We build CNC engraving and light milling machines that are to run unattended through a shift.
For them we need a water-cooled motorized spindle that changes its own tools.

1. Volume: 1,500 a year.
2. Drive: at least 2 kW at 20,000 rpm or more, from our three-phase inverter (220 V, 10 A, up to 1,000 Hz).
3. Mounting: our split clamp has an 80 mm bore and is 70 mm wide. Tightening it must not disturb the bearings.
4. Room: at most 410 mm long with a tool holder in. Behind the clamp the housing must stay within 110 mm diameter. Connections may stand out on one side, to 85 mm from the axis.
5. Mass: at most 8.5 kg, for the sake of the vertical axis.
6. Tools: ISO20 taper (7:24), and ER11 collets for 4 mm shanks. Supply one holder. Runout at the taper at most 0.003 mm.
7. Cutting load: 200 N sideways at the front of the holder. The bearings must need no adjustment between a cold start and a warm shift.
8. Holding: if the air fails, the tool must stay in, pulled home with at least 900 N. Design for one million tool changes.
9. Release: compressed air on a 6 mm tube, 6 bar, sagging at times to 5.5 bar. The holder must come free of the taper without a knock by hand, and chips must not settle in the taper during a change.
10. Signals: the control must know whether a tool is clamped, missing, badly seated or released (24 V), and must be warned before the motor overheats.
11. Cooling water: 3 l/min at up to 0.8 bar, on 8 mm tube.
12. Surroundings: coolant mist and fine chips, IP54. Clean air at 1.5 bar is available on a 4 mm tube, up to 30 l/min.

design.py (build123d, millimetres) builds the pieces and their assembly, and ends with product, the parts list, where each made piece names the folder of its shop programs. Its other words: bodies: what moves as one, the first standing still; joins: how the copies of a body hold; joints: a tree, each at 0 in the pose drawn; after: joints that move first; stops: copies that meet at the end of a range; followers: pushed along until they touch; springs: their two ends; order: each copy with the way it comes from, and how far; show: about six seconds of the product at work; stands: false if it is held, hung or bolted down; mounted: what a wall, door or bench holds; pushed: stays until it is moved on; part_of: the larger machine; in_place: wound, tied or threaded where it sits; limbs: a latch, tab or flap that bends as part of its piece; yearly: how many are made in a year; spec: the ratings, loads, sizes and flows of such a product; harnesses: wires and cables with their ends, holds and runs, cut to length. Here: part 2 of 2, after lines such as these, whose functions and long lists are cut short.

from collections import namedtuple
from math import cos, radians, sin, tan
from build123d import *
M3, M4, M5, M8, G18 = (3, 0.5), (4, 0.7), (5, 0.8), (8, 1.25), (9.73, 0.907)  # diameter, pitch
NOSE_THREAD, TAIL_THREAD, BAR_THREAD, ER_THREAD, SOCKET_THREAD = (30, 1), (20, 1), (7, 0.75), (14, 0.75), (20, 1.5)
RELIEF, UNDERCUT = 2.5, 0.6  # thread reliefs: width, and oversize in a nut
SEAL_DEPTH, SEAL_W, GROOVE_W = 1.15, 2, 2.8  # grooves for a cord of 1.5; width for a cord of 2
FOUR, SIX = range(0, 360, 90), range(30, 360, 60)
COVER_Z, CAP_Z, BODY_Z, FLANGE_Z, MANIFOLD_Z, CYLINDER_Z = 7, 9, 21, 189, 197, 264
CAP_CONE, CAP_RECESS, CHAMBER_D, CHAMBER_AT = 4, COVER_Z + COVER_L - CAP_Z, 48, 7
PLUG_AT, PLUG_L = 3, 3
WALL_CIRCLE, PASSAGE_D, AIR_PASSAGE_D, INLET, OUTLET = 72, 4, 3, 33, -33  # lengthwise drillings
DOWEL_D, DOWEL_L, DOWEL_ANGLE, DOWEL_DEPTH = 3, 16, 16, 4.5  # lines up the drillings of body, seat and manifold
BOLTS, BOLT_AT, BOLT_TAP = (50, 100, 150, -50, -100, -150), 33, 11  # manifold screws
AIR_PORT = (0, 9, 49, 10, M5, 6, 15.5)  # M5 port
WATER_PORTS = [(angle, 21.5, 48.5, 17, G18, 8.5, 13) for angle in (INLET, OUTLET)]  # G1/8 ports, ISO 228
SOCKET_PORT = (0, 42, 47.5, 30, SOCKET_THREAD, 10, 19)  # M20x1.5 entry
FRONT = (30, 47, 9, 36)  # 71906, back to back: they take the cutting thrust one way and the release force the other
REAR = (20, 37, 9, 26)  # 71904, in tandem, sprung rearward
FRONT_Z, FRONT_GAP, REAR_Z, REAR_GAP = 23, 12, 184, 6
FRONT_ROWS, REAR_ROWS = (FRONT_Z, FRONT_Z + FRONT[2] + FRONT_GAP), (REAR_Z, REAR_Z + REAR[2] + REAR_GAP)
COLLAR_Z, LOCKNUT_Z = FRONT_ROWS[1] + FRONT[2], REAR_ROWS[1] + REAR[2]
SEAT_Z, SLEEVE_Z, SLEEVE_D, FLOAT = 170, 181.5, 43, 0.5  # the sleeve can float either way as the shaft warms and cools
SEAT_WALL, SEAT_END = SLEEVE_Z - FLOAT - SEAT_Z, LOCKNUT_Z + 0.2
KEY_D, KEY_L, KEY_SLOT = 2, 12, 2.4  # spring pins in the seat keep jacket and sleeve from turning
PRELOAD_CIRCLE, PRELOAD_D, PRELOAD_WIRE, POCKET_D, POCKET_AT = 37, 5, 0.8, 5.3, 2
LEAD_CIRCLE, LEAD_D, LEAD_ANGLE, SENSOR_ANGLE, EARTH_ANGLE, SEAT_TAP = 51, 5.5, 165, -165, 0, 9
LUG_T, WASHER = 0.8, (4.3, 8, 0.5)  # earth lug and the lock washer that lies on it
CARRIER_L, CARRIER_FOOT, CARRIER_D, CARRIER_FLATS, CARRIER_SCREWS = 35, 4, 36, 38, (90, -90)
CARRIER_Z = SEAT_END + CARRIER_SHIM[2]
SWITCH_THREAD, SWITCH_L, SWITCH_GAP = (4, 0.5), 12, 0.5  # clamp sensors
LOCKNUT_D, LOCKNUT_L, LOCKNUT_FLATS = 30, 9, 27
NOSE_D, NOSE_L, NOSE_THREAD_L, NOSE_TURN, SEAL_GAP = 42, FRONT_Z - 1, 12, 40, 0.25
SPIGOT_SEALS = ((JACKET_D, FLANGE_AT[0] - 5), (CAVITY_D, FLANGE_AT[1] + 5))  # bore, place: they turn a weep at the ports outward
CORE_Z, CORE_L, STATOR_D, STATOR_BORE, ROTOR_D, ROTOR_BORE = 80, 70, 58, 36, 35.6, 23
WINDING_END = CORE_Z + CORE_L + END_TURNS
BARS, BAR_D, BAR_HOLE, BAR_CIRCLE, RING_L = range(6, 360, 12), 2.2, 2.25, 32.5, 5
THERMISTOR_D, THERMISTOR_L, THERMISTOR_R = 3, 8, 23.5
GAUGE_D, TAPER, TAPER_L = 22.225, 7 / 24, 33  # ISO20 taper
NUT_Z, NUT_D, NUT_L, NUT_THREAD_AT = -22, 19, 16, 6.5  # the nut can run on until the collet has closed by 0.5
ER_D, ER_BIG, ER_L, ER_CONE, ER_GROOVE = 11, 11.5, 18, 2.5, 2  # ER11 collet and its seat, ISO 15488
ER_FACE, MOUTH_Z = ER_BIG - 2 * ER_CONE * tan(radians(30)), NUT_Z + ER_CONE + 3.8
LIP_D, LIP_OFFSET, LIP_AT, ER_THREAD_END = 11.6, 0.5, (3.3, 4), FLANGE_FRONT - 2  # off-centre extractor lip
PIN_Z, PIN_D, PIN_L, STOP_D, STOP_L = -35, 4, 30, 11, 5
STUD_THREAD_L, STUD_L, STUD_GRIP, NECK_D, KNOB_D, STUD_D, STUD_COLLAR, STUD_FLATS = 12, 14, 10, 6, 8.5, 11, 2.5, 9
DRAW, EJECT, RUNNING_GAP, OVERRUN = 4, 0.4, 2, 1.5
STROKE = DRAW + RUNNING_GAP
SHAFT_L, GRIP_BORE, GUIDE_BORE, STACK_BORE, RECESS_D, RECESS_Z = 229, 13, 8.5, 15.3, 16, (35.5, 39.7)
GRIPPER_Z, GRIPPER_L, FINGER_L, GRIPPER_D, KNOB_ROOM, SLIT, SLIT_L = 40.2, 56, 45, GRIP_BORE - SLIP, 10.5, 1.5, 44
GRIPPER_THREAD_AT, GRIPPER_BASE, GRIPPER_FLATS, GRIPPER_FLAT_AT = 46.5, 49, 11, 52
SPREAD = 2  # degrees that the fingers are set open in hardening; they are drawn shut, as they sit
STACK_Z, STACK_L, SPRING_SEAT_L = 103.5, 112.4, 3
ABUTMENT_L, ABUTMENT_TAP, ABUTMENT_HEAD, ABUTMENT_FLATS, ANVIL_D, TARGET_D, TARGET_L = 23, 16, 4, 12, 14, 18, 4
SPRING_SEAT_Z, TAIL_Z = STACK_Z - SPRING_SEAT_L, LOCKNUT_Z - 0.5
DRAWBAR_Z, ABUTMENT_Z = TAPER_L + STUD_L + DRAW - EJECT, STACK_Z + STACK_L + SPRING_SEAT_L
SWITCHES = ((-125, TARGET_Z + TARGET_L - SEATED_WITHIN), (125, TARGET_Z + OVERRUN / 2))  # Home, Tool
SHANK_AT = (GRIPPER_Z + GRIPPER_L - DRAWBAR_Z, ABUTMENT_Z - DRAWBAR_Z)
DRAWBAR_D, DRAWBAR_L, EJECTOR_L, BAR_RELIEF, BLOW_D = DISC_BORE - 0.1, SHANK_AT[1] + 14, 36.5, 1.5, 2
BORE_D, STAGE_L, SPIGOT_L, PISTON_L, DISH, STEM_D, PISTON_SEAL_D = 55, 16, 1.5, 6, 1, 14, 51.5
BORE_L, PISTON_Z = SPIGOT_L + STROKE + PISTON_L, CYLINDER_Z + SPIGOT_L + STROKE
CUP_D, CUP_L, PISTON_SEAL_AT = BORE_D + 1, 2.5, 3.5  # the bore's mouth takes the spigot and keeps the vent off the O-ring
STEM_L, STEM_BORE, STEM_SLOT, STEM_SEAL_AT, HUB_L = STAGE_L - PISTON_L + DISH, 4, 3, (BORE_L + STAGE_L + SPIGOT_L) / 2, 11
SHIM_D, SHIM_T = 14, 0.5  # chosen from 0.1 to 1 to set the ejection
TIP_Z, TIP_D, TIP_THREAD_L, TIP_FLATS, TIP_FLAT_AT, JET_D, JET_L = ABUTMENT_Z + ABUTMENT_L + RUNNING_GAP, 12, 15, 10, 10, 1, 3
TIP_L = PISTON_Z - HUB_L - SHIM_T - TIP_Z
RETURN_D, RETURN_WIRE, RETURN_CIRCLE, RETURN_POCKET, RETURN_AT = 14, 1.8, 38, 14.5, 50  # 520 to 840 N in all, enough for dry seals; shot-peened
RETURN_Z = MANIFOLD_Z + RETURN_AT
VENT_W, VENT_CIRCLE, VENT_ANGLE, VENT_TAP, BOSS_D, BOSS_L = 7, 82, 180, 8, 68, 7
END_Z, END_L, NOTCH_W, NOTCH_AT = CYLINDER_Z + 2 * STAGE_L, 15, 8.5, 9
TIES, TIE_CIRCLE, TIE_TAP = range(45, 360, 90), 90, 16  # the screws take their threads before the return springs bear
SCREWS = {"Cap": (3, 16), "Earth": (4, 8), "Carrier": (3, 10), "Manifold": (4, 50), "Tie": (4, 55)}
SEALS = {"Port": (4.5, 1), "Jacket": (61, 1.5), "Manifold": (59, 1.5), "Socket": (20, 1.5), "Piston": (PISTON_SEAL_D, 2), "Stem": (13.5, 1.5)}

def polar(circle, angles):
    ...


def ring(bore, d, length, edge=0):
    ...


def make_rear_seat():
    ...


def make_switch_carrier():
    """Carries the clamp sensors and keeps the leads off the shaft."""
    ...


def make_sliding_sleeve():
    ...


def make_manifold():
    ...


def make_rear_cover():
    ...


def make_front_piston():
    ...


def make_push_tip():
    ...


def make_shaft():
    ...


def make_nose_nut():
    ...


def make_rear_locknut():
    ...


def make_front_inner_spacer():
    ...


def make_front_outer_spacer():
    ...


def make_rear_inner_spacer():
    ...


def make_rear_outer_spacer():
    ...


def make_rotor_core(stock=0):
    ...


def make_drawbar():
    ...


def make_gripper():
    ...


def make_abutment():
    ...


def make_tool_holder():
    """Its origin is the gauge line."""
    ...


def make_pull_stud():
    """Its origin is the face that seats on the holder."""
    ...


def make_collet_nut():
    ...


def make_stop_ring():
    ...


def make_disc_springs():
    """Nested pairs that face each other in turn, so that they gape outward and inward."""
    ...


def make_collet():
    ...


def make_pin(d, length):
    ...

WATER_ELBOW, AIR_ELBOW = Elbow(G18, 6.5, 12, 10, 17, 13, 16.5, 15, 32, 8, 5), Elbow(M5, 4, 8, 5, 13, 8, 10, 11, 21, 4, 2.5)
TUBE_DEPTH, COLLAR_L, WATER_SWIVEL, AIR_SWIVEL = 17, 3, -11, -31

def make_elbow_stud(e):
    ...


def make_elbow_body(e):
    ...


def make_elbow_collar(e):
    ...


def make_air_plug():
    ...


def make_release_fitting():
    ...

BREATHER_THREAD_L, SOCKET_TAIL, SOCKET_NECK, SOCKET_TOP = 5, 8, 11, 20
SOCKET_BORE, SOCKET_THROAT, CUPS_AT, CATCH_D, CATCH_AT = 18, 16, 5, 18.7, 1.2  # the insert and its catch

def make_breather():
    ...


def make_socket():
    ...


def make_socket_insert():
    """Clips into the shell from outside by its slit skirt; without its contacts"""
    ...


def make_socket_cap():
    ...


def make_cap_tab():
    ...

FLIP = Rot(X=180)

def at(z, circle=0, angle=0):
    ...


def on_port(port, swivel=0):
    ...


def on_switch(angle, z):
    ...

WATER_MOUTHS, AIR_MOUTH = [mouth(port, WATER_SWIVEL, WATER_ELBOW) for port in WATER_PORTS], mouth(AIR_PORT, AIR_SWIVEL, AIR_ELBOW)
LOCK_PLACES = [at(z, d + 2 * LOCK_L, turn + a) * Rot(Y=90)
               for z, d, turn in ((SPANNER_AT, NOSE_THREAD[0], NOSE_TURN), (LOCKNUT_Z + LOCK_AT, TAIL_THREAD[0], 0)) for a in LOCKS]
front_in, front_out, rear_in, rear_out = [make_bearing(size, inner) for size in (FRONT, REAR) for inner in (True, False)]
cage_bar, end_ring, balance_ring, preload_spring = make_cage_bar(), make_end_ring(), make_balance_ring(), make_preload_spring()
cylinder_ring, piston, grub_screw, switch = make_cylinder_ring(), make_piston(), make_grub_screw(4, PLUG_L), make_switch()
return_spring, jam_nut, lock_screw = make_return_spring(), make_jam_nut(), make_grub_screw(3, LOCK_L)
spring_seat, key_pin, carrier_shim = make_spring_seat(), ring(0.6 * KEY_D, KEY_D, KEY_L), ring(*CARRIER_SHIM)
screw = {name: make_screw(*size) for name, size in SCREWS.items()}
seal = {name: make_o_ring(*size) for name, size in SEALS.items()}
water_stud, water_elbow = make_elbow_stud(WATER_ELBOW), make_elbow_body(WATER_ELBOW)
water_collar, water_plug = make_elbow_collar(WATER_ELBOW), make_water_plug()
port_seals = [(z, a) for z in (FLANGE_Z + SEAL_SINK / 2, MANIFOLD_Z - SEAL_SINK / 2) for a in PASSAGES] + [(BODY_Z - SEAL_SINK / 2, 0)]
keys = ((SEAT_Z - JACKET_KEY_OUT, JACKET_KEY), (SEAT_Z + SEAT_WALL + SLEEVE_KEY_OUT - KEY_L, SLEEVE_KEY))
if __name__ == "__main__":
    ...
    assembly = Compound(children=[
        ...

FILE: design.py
        at(WINDING_END, 2 * THERMISTOR_R, SENSOR_ANGLE) * FLIP * make_pin(THERMISTOR_D, THERMISTOR_L),  # Thermistor-1
        at(0) * make_shaft(),  # Shaft-1
        at(CORE_Z) * make_rotor_core(),  # Rotor core-1
        *[at(CORE_Z - RING_L, BAR_CIRCLE, a) * cage_bar for a in BARS],  # Cage bar
        *[at(CORE_Z + z) * end_ring for z in (-RING_L, CORE_L)],  # End ring
        *[at(CORE_Z + z) * balance_ring for z in (-2 * RING_L, CORE_L + RING_L)],  # Balance ring
        at(0, angle=NOSE_TURN) * make_nose_nut(),  # Nose nut-1
        *[at(z) * front_in for z in FRONT_ROWS],  # Front bearing inner
        *[at(z) * front_out for z in FRONT_ROWS],  # Front bearing outer
        at(FRONT_Z + FRONT[2]) * make_front_inner_spacer(),  # Front inner spacer-1
        at(FRONT_Z + FRONT[2]) * make_front_outer_spacer(),  # Front outer spacer-1
        at(SEAT_Z) * make_rear_seat(),  # Rear seat-1
        at(SEAT_Z + SPIGOT_SEALS[1][1]) * seal["Manifold"],  # Manifold seal-1
        at((FLANGE_Z + MANIFOLD_Z - DOWEL_L) / 2, WALL_CIRCLE, DOWEL_ANGLE) * make_pin(DOWEL_D, DOWEL_L),  # Dowel-1
        *[at(z, circle, *angle) * key_pin for z, (circle, angle) in keys],  # Key pin
        *[at(z, WALL_CIRCLE, a) * seal["Port"] for z, a in port_seals],  # Port seal
        *[at(SEAT_Z + POCKET_AT, PRELOAD_CIRCLE, a) * preload_spring for a in SIX],  # Preload spring
        at(SLEEVE_Z) * make_sliding_sleeve(),  # Sliding sleeve-1
        *[at(z) * rear_in for z in REAR_ROWS],  # Rear bearing inner
        *[at(z) * rear_out for z in REAR_ROWS],  # Rear bearing outer
        at(REAR_Z + REAR[2]) * make_rear_inner_spacer(),  # Rear inner spacer-1
        at(REAR_Z + REAR[2]) * make_rear_outer_spacer(),  # Rear outer spacer-1
        at(LOCKNUT_Z) * make_rear_locknut(),  # Rear locknut-1
        *[place * lock_screw for place in LOCK_PLACES],  # Lock screw
        at(SEAT_END + LUG_T, LEAD_CIRCLE, EARTH_ANGLE) * ring(*WASHER),  # Earth washer-1
        at(SEAT_END + LUG_T + WASHER[2], LEAD_CIRCLE, EARTH_ANGLE) * screw["Earth"],  # Earth screw-1
        at(CARRIER_Z) * make_switch_carrier(),  # Switch carrier-1
        *[at(SEAT_END, LEAD_CIRCLE, a) * carrier_shim for a in CARRIER_SCREWS],  # Carrier shim
        *[at(CARRIER_Z + CARRIER_FOOT, LEAD_CIRCLE, a) * screw["Carrier"] for a in CARRIER_SCREWS],  # Carrier screw
        *[on_switch(*place) * switch for place in SWITCHES],  # Proximity sensor
        *[at(z, CARRIER_D, a) * Rot(Y=90) * jam_nut for a, z in SWITCHES],  # Jam nut
        at(DRAWBAR_Z) * make_drawbar(),  # Drawbar-1
        at(GRIPPER_Z) * make_gripper(),  # Gripper-1
        *[at(z) * spring_seat for z in (SPRING_SEAT_Z, STACK_Z + STACK_L)],  # Spring seat
        at(STACK_Z) * make_disc_springs(),  # Disc spring stack-1
        at(ABUTMENT_Z) * make_abutment(),  # Abutment-1
        at(0) * make_tool_holder(),  # Tool holder-1
        at(TAPER_L) * make_pull_stud(),  # Pull stud-1
        at(NUT_Z) * make_collet(),  # Collet-1
        at(NUT_Z) * make_collet_nut(),  # Collet nut-1
        at(PIN_Z) * make_pin(PIN_D, PIN_L),  # Test pin-1
        at(NUT_Z - STOP_L) * make_stop_ring(),  # Stop ring-1
        at(MANIFOLD_Z) * make_manifold(),  # Manifold-1
        *[at(MANIFOLD_Z + BOLT_AT, WALL_CIRCLE, a) * screw["Manifold"] for a in BOLTS],  # Manifold screw
        *[at(RETURN_Z, RETURN_CIRCLE, a) * return_spring for a in SIX],  # Return spring
        at(TIP_Z) * make_push_tip(),  # Push tip-1
        at(TIP_Z + TIP_L) * ring(M8[0] + 0.1, SHIM_D, SHIM_T),  # Setting shim-1
        at(PISTON_Z) * make_front_piston(),  # Front piston-1
        *[at(PISTON_Z + k * STAGE_L) * piston for k in (1, 2)],  # Piston
        *[at(PISTON_Z + PISTON_SEAL_AT + k * STAGE_L) * seal["Piston"] for k in range(3)],  # Piston seal
        *[at(CYLINDER_Z + k * STAGE_L) * cylinder_ring for k in range(2)],  # Cylinder ring
        *[at(CYLINDER_Z + STEM_SEAL_AT + k * STAGE_L) * seal["Stem"] for k in range(2)],  # Stem seal
        at(END_Z) * make_rear_cover(),  # Rear cover-1
        *[at(END_Z + NOTCH_AT, TIE_CIRCLE, a) * screw["Tie"] for a in TIES],  # Tie screw
        at(END_Z + END_L + BOSS_L) * make_release_fitting(),  # Release fitting-1
        at(END_Z + END_L, VENT_CIRCLE, VENT_ANGLE) * make_breather(),  # Breather-1
        *[on_port(port) * water_stud for port in WATER_PORTS],  # Water elbow stud
        *[on_port(port, WATER_SWIVEL) * water_elbow for port in WATER_PORTS],  # Water elbow
        *[place * water_collar for place in WATER_MOUTHS],  # Water elbow collar
        *[place * Rot(Z=turn) * water_plug for place, turn in zip(WATER_MOUTHS, (-45, 90))],  # Water plug
        on_port(AIR_PORT) * make_elbow_stud(AIR_ELBOW),  # Air elbow stud-1
        on_port(AIR_PORT, AIR_SWIVEL) * make_elbow_body(AIR_ELBOW),  # Air elbow-1
        AIR_MOUTH * make_elbow_collar(AIR_ELBOW),  # Air elbow collar-1
        AIR_MOUTH * make_air_plug(),  # Air plug-1
        on_port(SOCKET_PORT) * make_socket(),  # Socket-1
        on_port(SOCKET_PORT) * make_socket_insert(),  # Socket insert-1
        on_port(SOCKET_PORT) * Pos(Z=-SEAL_DEPTH / 2) * seal["Socket"],  # Socket seal-1
        on_port(SOCKET_PORT) * Pos(Z=SOCKET_NECK - 1) * ring(22, 24.5, 1),  # Socket gasket-1
        on_port(SOCKET_PORT) * make_socket_cap(),  # Socket cap-1
        on_port(SOCKET_PORT, 70) * Pos(Z=SOCKET_TOP - 0.8) * make_cap_tab(),  # Socket cap tab-1
    ])

STAINLESS, ALUMINIUM, CASE_STEEL = "stainless steel 304", "aluminium 6061-T6", "case-hardening steel 20MnCr5"
MADE = [  # material, finish, pieces
    (STAINLESS, "polished stainless steel", ["Body", "Seal cover", "Nose nut", "Stop ring"]),
    (STAINLESS, "stainless steel", ["Cooling jacket", "Balance ring"]),
    (ALUMINIUM, "black anodised", ["Front cap", "Manifold", "Cylinder ring", "Rear cover"]),
    (ALUMINIUM, "aluminium", ["Piston", "Front piston", "Switch carrier"]),
    (CASE_STEEL, "steel", ["Shaft"]),
    (CASE_STEEL, "blackened steel", ["Pull stud", "Push tip", "Abutment"]),
    ("stainless steel 420", "polished stainless steel", ["Rear seat", "Tool holder", "Collet nut"]),
    ("alloy steel 42CrMo4", "blackened steel", ["Drawbar", "Gripper", "Rear locknut"]),
    ("bearing steel 100Cr6", "steel", ["Sliding sleeve", "Spring seat", "Front inner spacer", "Front outer spacer",
                                       "Rear inner spacer", "Rear outer spacer"]),
    ("electrical steel NO20", "steel", ["Stator core", "Rotor core"]),
    ("copper winding", "copper", ["Winding"]),
    ("copper", "copper", ["Cage bar", "End ring"]),
    ("spring steel", "steel", ["Preload spring", "Return spring"]),
]


def thread(size, start, end, male=True):
    return {"male": male, "d": size[0], "pitch": size[1], "from": [0, 0, start], "to": [0, 0, end]}


THREADS = {
    "Shaft": [thread(NOSE_THREAD, 0, NOSE_THREAD_L), thread(TAIL_THREAD, TAIL_Z + RELIEF, SHAFT_L)],
    "Nose nut": [thread(NOSE_THREAD, 0, NOSE_THREAD_L, False)],
    "Rear locknut": [thread(TAIL_THREAD, 0, LOCKNUT_L, False)],
    "Drawbar": [thread(BAR_THREAD, EJECTOR_L, SHANK_AT[0] - BAR_RELIEF), thread(BAR_THREAD, SHANK_AT[1] + RELIEF, DRAWBAR_L)],
    "Gripper": [thread(BAR_THREAD, GRIPPER_THREAD_AT, GRIPPER_L, False)],
    "Abutment": [thread(BAR_THREAD, 0, ABUTMENT_TAP, False)],
    "Tool holder": [thread(ER_THREAD, MOUTH_Z, ER_THREAD_END), thread(M8, TAPER_L - STUD_THREAD_L - 2, TAPER_L, False)],
    "Pull stud": [thread(M8, -STUD_THREAD_L, -RELIEF)],
    "Collet nut": [thread(ER_THREAD, NUT_THREAD_AT, NUT_L, False)],
    "Push tip": [thread(M8, TIP_L + RELIEF, TIP_L + TIP_THREAD_L)],
    "Front piston": [thread(M8, -HUB_L, PISTON_L - DISH, False)],
}
FRONT_BEARING = {"bought": "angular contact ball bearing 71906 C P4 hybrid, sealed, 30 x 47 x 9, matched DB set, medium preload 80 N",
                 "material": "steel", "finish": "steel", "grams": 24}
REAR_BEARING = {"bought": "angular contact ball bearing 71904 C P4 hybrid, sealed, 20 x 37 x 9, matched DT set",
                "material": "steel", "finish": "steel", "grams": 17}
WATER_FITTING, AIR_FITTING = "push-in elbow fitting G1/8 for 8 mm tube, with seal", "push-in elbow fitting M5 for 4 mm tube, with seal"
CONNECTOR, DUST_CAP = "panel socket M20, 3 + PE + 6 poles, 400 V 15 A, IP67", "screw-on dust cap M22x1 with rubber tab"
PLATED, BLACK, RED = {"material": "brass", "finish": "nickel"}, {"material": "PBT", "finish": "black plastic"}, {"material": "PP", "finish": "#d8323c plastic"}
BOUGHT = {
    "Front bearing inner": FRONT_BEARING, "Front bearing outer": FRONT_BEARING,
    "Rear bearing inner": REAR_BEARING, "Rear bearing outer": REAR_BEARING,
    **{f"{name} screw": {"bought": f"ISO4762 M{d}x{length}", "finish": "stainless steel"} for name, (d, length) in SCREWS.items()},
    "Grub screw": {"bought": f"ISO4026 M4x{PLUG_L}", "material": "brass", "finish": "brass"},
    "Lock screw": {"bought": "ISO4026 M3x3", "material": "brass", "finish": "brass"},
    "Earth washer": {"bought": "serrated lock washer M4, DIN 6798", "material": "stainless steel", "finish": "stainless steel"},
    "Setting shim": {"bought": "shim washer 8 x 14 x 0.5, DIN 988", "material": "steel", "finish": "steel"},
    "Carrier shim": {"bought": "shim washer 3 x 6 x 0.5, DIN 988", "material": "steel", "finish": "steel"},
    "Dowel": {"bought": f"ISO2338 {DOWEL_D}x{DOWEL_L}", "material": "stainless steel", "finish": "stainless steel"},
    "Key pin": {"bought": f"spring pin ISO 8752 {KEY_D} x {KEY_L}", "material": "stainless steel", "finish": "stainless steel"},
    "Breather": {"bought": "sintered breather filter M5", **PLATED, "threads": [thread(M5, 0, -BREATHER_THREAD_L)]},
    "Jam nut": {"bought": "ISO4035 M4x0.5", "finish": "stainless steel"},
    "Proximity sensor": {"bought": "inductive proximity sensor M4x0.5 x 12, 24 V three-wire PNP, with leads", "material": "stainless steel",
                         "finish": "stainless steel", "threads": [thread(SWITCH_THREAD, 0, SWITCH_L)]},
    **{f"{name} seal": {"bought": f"ORING {bore}x{cord}", "material": "rubber FKM"} for name, (bore, cord) in SEALS.items()},
    "Disc spring stack": {"bought": "124 disc springs 15 x 8.2 x 0.8, shot-peened, in nested pairs, free length 124 mm, 112 N/mm",
                          "material": "spring steel", "finish": "blackened steel"},
    "Collet": {"bought": "ER11 spring collet 4 mm, ISO 15488", "material": "spring steel", "finish": "steel"},
    "Test pin": {"bought": "ISO2338 4x30"},
    "Thermistor": {"bought": "PTC winding thermistor 110 C with leads", "material": "epoxy", "finish": "black plastic"},
    "Release fitting": {"bought": "push-in fitting G1/8 for 6 mm tube, with seal", **PLATED, "threads": [thread(G18, 0, -6)]},
    "Water elbow stud": {"bought": WATER_FITTING, **PLATED, "threads": [thread(G18, 0, -WATER_ELBOW.thread_l)]},
    "Water elbow": {"bought": WATER_FITTING, **BLACK},
    "Water elbow collar": {"bought": WATER_FITTING, **BLACK},
    "Air elbow stud": {"bought": AIR_FITTING, **PLATED, "threads": [thread(M5, 0, -AIR_ELBOW.thread_l)]},
    "Air elbow": {"bought": AIR_FITTING, **BLACK},
    "Air elbow collar": {"bought": AIR_FITTING, "material": "acetal", "finish": "#2a86d8 plastic"},
    "Water plug": {"bought": "shipping plug for push-in fitting 8 mm", **RED},
    "Air plug": {"bought": "shipping plug for push-in fitting 4 mm", **RED},
    "Socket": {"bought": CONNECTOR, **PLATED, "grams": 40, "threads": [thread(SOCKET_THREAD, 0, -SOCKET_TAIL), thread((22, 1), SOCKET_NECK, SOCKET_TOP - 2)]},
    "Socket insert": {"bought": f"clip-in solder insert for {CONNECTOR}", **BLACK},
    "Socket gasket": {"bought": CONNECTOR, "material": "silicone", "finish": "#8c2a20 rubber"},
    "Socket cap": {"bought": DUST_CAP, **PLATED, "threads": [thread((22, 1), SOCKET_NECK, SOCKET_TOP - 2, False)]},
    "Socket cap tab": {"bought": DUST_CAP, "material": "rubber", "finish": "black rubber"},
}
BACK, AHEAD = [1, 0, 0], [-1, 0, 0]
UNHOOK = at(LIP_AT[0] - ER_CONE, 2 * LIP_OFFSET - (LIP_D - ER_BIG)).position - at(0).position  # takes the collet's head off the nut's lip


def point(z, circle=0, angle=0):
    return list(at(z, circle, angle).position)


def way(place):
    return list(Plane(place).z_dir)


def copies(name, last, first=1):
    return [f"{name}-{k}" for k in range(first, last + 1)]


def put(names, side, travel):
    return {"put": [names] if isinstance(names, str) else names, "from": side, "travel": travel}


def group(name, first, *steps):
    return {"group": name, "steps": [{"put": [first]}, *steps]}


def locks(*numbers):
    return [put(f"Lock screw-{k}", way(LOCK_PLACES[k - 1]), 15) for k in numbers]


def bearing(end, k):
    return [f"{end} bearing inner-{k}", f"{end} bearing outer-{k}"]


def leads(name, row, pitch, wire, *branches):
    """Leads to a row of the socket's solder cups. A branch is an end, its free length, its way, and the net, colour and amps of each wire."""
    # They reach 35 out of the fitted shell, are soldered to the insert under shrink sleeves, and go back in with it
    place, nets = on_port(SOCKET_PORT) * Pos(0, row, CUPS_AT) * FLIP, list(dict.fromkeys(w[0] for branch in branches for w in branch[3]))
    ends = {"socket": {"on": "Socket insert-1", "by": "solder", "at": list(place.position), "out": way(place), "row": BACK, "pitch": pitch}}
    runs, wires = [], []
    for label, (end, length, led, cores) in zip("ab", branches):
        ends[label] = end
        runs.append({"via": [label, length, *led, "socket"], **({"cover": "sleeve"} if led else {})})
        wires += [[net, f"{label}.{k}", f"socket.{nets.index(net) + 1}", f"{wire} PTFE {colour}", *amps] for k, (net, colour, *amps) in enumerate(cores, 1)]
    return {"name": name, "after": "Manifold screw-1", "ends": ends, "runs": runs, "wires": wires}


def lead_end(copy, place):
    return {"on": copy, "by": "lead", "at": list(place.position), "out": way(place)}


def through_seat(angle):
    """Through the rear seat, then round the manifold's cavity."""
    return [point(z, LEAD_CIRCLE, a) for z, a in [(SEAT_Z + 3, angle), (LOCKNUT_Z + 8, angle), (242, 0.85 * angle), (242, 0.5 * angle), (240, 0.25 * angle)]]


def behind_plug(place):
    return list((place * Pos(Z=-TUBE_DEPTH - 2)).position)


def slide(name, on, moves, travel, **more):
    return {"name": name, "type": "slide", "on": on, "moves": moves, "at": point(0), "axis": AHEAD, "range": [0, travel], **more}


product = {
    "name": "Water-cooled motor spindle with automatic tool change",
    "yearly": 1500,
    "part_of": "CNC engraving and milling machine",
    "stands": False,
    "mounted": ["Body-1"],
    "pieces": {**{name: {"folder": name.lower().replace(" ", "_"), "material": material, "finish": finish, "threads": THREADS.get(name, [])}
                  for material, finish, names in MADE for name in names}, **BOUGHT},
    "bodies": {
        "housing": ["Body-1"],  # with the sleeve and the rear outer rings, which slide about 0.1 with heat
        "rotor": ["Shaft-1", "Rotor core-1", *copies("Cage bar", len(BARS)), *copies("End ring", 2), *copies("Balance ring", 2), "Nose nut-1",
                  *copies("Front bearing inner", 2), *copies("Rear bearing inner", 2), "Front inner spacer-1", "Rear inner spacer-1",
                  "Rear locknut-1", *copies("Lock screw", 4), "Spring seat-1", "Disc spring stack-1"],
        "drawbar": ["Drawbar-1", "Gripper-1", "Abutment-1", "Spring seat-2"],
        "tool": ["Tool holder-1", "Pull stud-1", "Collet-1", "Collet nut-1", "Test pin-1", "Stop ring-1"],
        "front piston": ["Front piston-1", "Push tip-1", "Setting shim-1", "Piston seal-1"],
        "middle piston": ["Piston-1", "Piston seal-2"],
        "rear piston": ["Piston-2", "Piston seal-3"],
    },
    "joins": [
        ["Winding-1", "Stator core-1", "glue"], ["Thermistor-1", "Winding-1", "glue"],  # laced and impregnated
        # Shrink fits, joined with the outer piece hot
        ["Stator core-1", "Cooling jacket-1", "press"],
        *[[name, "Shaft-1", "press"] for name in ["Rotor core-1", *copies("Balance ring", 2), *copies("Front bearing inner", 2), *copies("Rear bearing inner", 2)]],
        *[[bar, end, "braze"] for bar in copies("Cage bar", len(BARS)) for end in copies("End ring", 2)],
        # Screwed, with a compound that locks and seals the thread; cap, carrier, manifold and tie screws take it too
        ["Gripper-1", "Drawbar-1", "glue"], ["Abutment-1", "Drawbar-1", "glue"], ["Pull stud-1", "Tool holder-1", "glue"],
        ["Push tip-1", "Front piston-1", "glue"], ["Socket-1", "Manifold-1", "glue"],
        *[[plug, "Front cap-1", "glue"] for plug in copies("Grub screw", 4)],
        ["Stop ring-1", "Test pin-1", "press"], *[[pin, "Rear seat-1", "press"] for pin in copies("Key pin", 2)],
        ["Socket insert-1", "Socket-1", "snap"],
        ["Collet-1", "Test pin-1", "clamp"],  # the nut shuts the collet by pushing it into the holder's cone
        # Held by the fittings' grab rings
        *[[f"Water plug-{k}", f"Water elbow-{k}", "press"] for k in (1, 2)], ["Air plug-1", "Air elbow-1", "press"],
    ],
    "joints": [
        {"name": "spindle", "type": "hinge", "on": "housing", "moves": "rotor", "at": point(FRONT_Z), "axis": AHEAD},
        slide("release", "housing", "rear piston", STROKE),
        slide("middle stage", "housing", "middle piston", STROKE),
        slide("front stage", "housing", "front piston", STROKE),
        slide("draw", "rotor", "drawbar", DRAW),  # with no holder in, it goes back by the overrun onto the shaft's step
        slide("change", "rotor", "tool", 60, comes_out=True, after={"release": STROKE}),
    ],
    "limbs": [{"name": f"finger {k}", "of": "Gripper-1", "range": [0, SPREAD], "at": point(GRIPPER_Z + SLIT_L - 0.5, 7, a),
               "axis": way(at(0, angle=a) * Rot(X=90)), "box": [[x - 3.4, y - 3.4, -1], [x + 3.4, y + 3.4, SLIT_L - 0.5]]}
              for k, a in enumerate(range(45, 360, 90), 1) for x, y in polar(10, [a])],
    "followers": [
        {"joint": "middle stage", "between": ["Piston-1", "Piston-2"], "toward": -1},
        {"joint": "front stage", "between": ["Front piston-1", "Piston-1"], "toward": -1},
        {"joint": "draw", "between": ["Abutment-1", "Push tip-1"], "toward": -1},  # clamped, it hangs on the stud, clear of the tip
        {"joint": "change", "between": ["Pull stud-1", "Drawbar-1"], "pushed": True},
        *[{"joint": f"finger {k}", "between": [f"finger {k}", "Shaft-1"], "toward": 1} for k in range(1, 5)],  # sprung outward
    ],
    "stops": [
        {"joint": "release", "at": 0, "between": ["Piston-2", "Rear cover-1"]},
        {"joint": "release", "at": STROKE, "between": ["Piston-2", "Cylinder ring-2"]},
        {"joint": "change", "at": 0, "between": ["Tool holder-1", "Shaft-1"]},
    ],
    "springs": [
        {"copy": "Disc spring stack-1", "from": ["rotor", point(STACK_Z)], "to": ["drawbar", point(STACK_Z + STACK_L)]},
        *[{"copy": f"Return spring-{k}", "from": ["housing", point(RETURN_Z, RETURN_CIRCLE, a)],
           "to": ["front piston", point(PISTON_Z, RETURN_CIRCLE, a)]} for k, a in enumerate(SIX, 1)],
    ],
    "spec": {
        "volts": 220, "watts": 2200, "ip": 54, "rpm": 24000, "grams": 8400, "size": [360, None, None],
        "mates": [["Shaft-1", "ISO20 spindle"], ["Tool holder-1", "ISO20 holder", point(0), AHEAD],
                  ["Tool holder-1", "ER11 chuck"], ["Collet-1", "ER11 collet"], ["Collet nut-1", "ER11 nut"],
                  *[["Manifold-1", "G1/8 port", list(on_port(port).position), way(on_port(port))] for port in WATER_PORTS],
                  ["Rear cover-1", "G1/8 port"], ["Water elbow-1", "push-in 8"], ["Water elbow-2", "push-in 8"],
                  ["Release fitting-1", "push-in 6"], ["Air elbow-1", "push-in 4"]],
        "work": [{"drive": "release", "by": "fluid", "out": "draw", "travel": DRAW, "newtons": 2200, "rated": 4100}],  # disc springs and knock-out
        "loads": [{"on": "Collet nut-1", "newtons": 200, "way": [0, 1, 0], "at": point(NUT_Z)}, {"joint": "spindle", "newton_metres": 0.88},
                  {"in": "Rear cover-1", "bar": 6}, {"in": "Cylinder ring-1", "bar": 6}, {"in": "Cooling jacket-1", "bar": 0.8}],
        "flows": [
            {"of": "water", "bar": 0.8, "in": behind_plug(WATER_MOUTHS[0]), "out": behind_plug(WATER_MOUTHS[1]), "bore": 3.5},
            {"of": "air", "bar": 1.5, "in": behind_plug(AIR_MOUTH), "out": point(CAP_Z + CAP_RECESS + 2, NOSE_D + 2, 180), "bore": 1.2},
            {"of": "air", "bar": 6, "in": point(END_Z + END_L + BOSS_L + 5), "out": point(DRAWBAR_Z + 2), "open": {"release": STROKE}, "bore": 0.8},
        ],
    },
    "harnesses": [
        leads("Motor leads", -4.2, 4.6, "AWG18", (lead_end("Winding-1", at(WINDING_END, 50, LEAD_ANGLE)), 185, through_seat(LEAD_ANGLE),
                                                  [("U", "brown", 7.6), ("V", "black", 7.6), ("W", "grey", 7.6)])),
        leads("Thermistor leads", 6.3, 2.4, "AWG26", (lead_end("Thermistor-1", at(WINDING_END, 2 * THERMISTOR_R, SENSOR_ANGLE)), 185,
                                                      through_seat(SENSOR_ANGLE), [("T1", "white", 0.01), ("T2", "white", 0.01)])),
        leads("Earth lead", 0.4, 4.6, "AWG18", ({"on": "Earth screw-1", "after": "Earth screw-1", "by": "ring M4", "row": BACK,
                                                 "at": point(SEAT_END, LEAD_CIRCLE, EARTH_ANGLE), "out": way(at(0, angle=-15) * Rot(X=90))},
                                                100, [point(218, 44, -75), point(228, 42, -85), point(232, 42, -40)], [("PE", "green-yellow")])),
        leads("Sensor leads", 4, 2.4, "AWG28",
              *[(lead_end(f"Proximity sensor-{k}", on_switch(angle, z) * Pos(Z=SWITCH_L)), 120,
                 [point(z, 56, share * angle) for z, share in ((229, 0.75), (219, 0.45), (220, 0.15), (230, 0.05))],
                 [("+24V", "brown", 0.02), ("0V", "blue", 0.02), (state, "black", 0.01)])
                for k, state, (angle, z) in zip((1, 2), ("Home", "Tool"), SWITCHES)]),
    ],
    "order": [
        group("cage", "Rotor core-1", put(copies("Cage bar", len(BARS)), BACK, 90), put("End ring-1", AHEAD, 15), put("End ring-2", BACK, 15)),
        group("drawbar", "Drawbar-1", put("Gripper-1", AHEAD, 50)),
        group("shaft", "Shaft-1", put("Balance ring-1", BACK, 160), put("@cage", BACK, 160), put("Balance ring-2", BACK, 80),
              put(bearing("Front", 2), AHEAD, 65), put(["Front inner spacer-1", "Front outer spacer-1"], AHEAD, 55),
              put(bearing("Front", 1), AHEAD, 45), put("Nose nut-1", AHEAD, 35), *locks(1, 2),
              put("@drawbar", AHEAD, 240), put("Spring seat-1", BACK, 140), put("Disc spring stack-1", BACK, 140),
              put("Spring seat-2", BACK, 30), put("Abutment-1", BACK, 30)),  # balanced as it stands, with a holder clamped
        group("stator", "Stator core-1", {"put": ["Winding-1"], "in_place": "wound"}, put("Thermistor-1", BACK, 15),
              put("Cooling jacket-1", AHEAD, 120), put("Jacket seal-1", AHEAD, 15), put("Jacket seal-2", BACK, 15)),
        group("seat", "Rear seat-1", put([*copies("Key pin", 2), "Jacket seal-3"], AHEAD, 20), put("Manifold seal-1", BACK, 15)),
        group("front piston", "Front piston-1", put("Setting shim-1", AHEAD, 10), put("Push tip-1", AHEAD, 25), put("Piston seal-1", BACK, 10)),
        *[group(f"piston {k}", f"Piston-{k}", put(f"Piston seal-{k + 1}", BACK, 10)) for k in (1, 2)],
        *[group(f"ring {k}", f"Cylinder ring-{k}", put(f"Stem seal-{k}", BACK, 10)) for k in (1, 2)],
        group("carrier", "Switch carrier-1", *[put(f"{name}-{k}", way(on_switch(*place)), 15)
                                               for k, place in enumerate(SWITCHES, 1) for name in ("Proximity sensor", "Jam nut")]),
        group("pin", "Test pin-1", put("Stop ring-1", AHEAD, 20)),
        group("tool", "Collet nut-1", {"put": ["Collet-1"], "path": [list(UNHOOK), [25, 0, 0]]},
              put("Tool holder-1", BACK, 25), put("Pull stud-1", BACK, 20), put("@pin", AHEAD, 25)),
        {"put": ["Body-1"]}, put("@stator", BACK, 140), put("@shaft", AHEAD, 220),
        put("Port seal-7", AHEAD, 30), put("Front cap-1", AHEAD, 35), put("Seal cover-1", AHEAD, 25),
        put(copies("Cap screw", 6) + copies("Grub screw", 4), AHEAD, 35),
        put([*copies("Port seal", 3), "Dowel-1"], BACK, 60), put("@seat", BACK, 80), put(copies("Preload spring", 6), BACK, 75),
        put("Sliding sleeve-1", BACK, 65), put(bearing("Rear", 1), BACK, 65), put(["Rear inner spacer-1", "Rear outer spacer-1"], BACK, 55),
        put(bearing("Rear", 2), BACK, 50), put("Rear locknut-1", BACK, 40), *locks(3, 4),
        put([*copies("Carrier shim", 2), "Earth washer-1"], BACK, 35), put("@carrier", BACK, 35),
        put([*copies("Carrier screw", 2), "Earth screw-1"], BACK, 35),
        put(copies("Port seal", 6, 4), BACK, 50), put("Manifold-1", BACK, 50), put(copies("Manifold screw", 6), BACK, 95),
        *[put(unit, way(on_port(SOCKET_PORT)), 20)
          for unit in ("Socket seal-1", ["Socket-1", "Socket gasket-1"], "Socket insert-1", ["Socket cap-1", "Socket cap tab-1"])],
        put(copies("Return spring", 6), BACK, 25), put("@front piston", BACK, 50),
        *[put(f"@{name} {k}", BACK, 25) for k in (1, 2) for name in ("ring", "piston")],
        put("Rear cover-1", BACK, 25), put([*copies("Tie screw", 4), "Release fitting-1", "Breather-1"], BACK, 70),
        *[put([f"Water elbow{part}-{k}" for part in (" stud", "", " collar")], way(on_port(port)), 20) for k, port in enumerate(WATER_PORTS, 1)],
        put(["Air elbow stud-1", "Air elbow-1", "Air elbow collar-1"], way(on_port(AIR_PORT)), 20),
        *[put(f"Water plug-{k}", way(place), 20) for k, place in enumerate(WATER_MOUTHS, 1)], put("Air plug-1", way(AIR_MOUTH), 20),
        put("@tool", AHEAD, 60),
    ],
    "show": [
        {"move": {"spindle": 1080}, "seconds": 2, "steady": True},
        {"move": {"release": STROKE - EJECT}, "seconds": 0.4}, {"move": {"release": STROKE, "change": EJECT}, "seconds": 0.2},
        *[{"move": {"change": out}, "seconds": 0.5} for out in (10, 60, 10, EJECT)],
        {"move": {"release": STROKE - EJECT, "change": 0}, "seconds": 0.2}, {"move": {"release": 0}, "seconds": 0.4},
        {"move": {"spindle": 1800}, "seconds": 1.2, "steady": True},
    ],
}
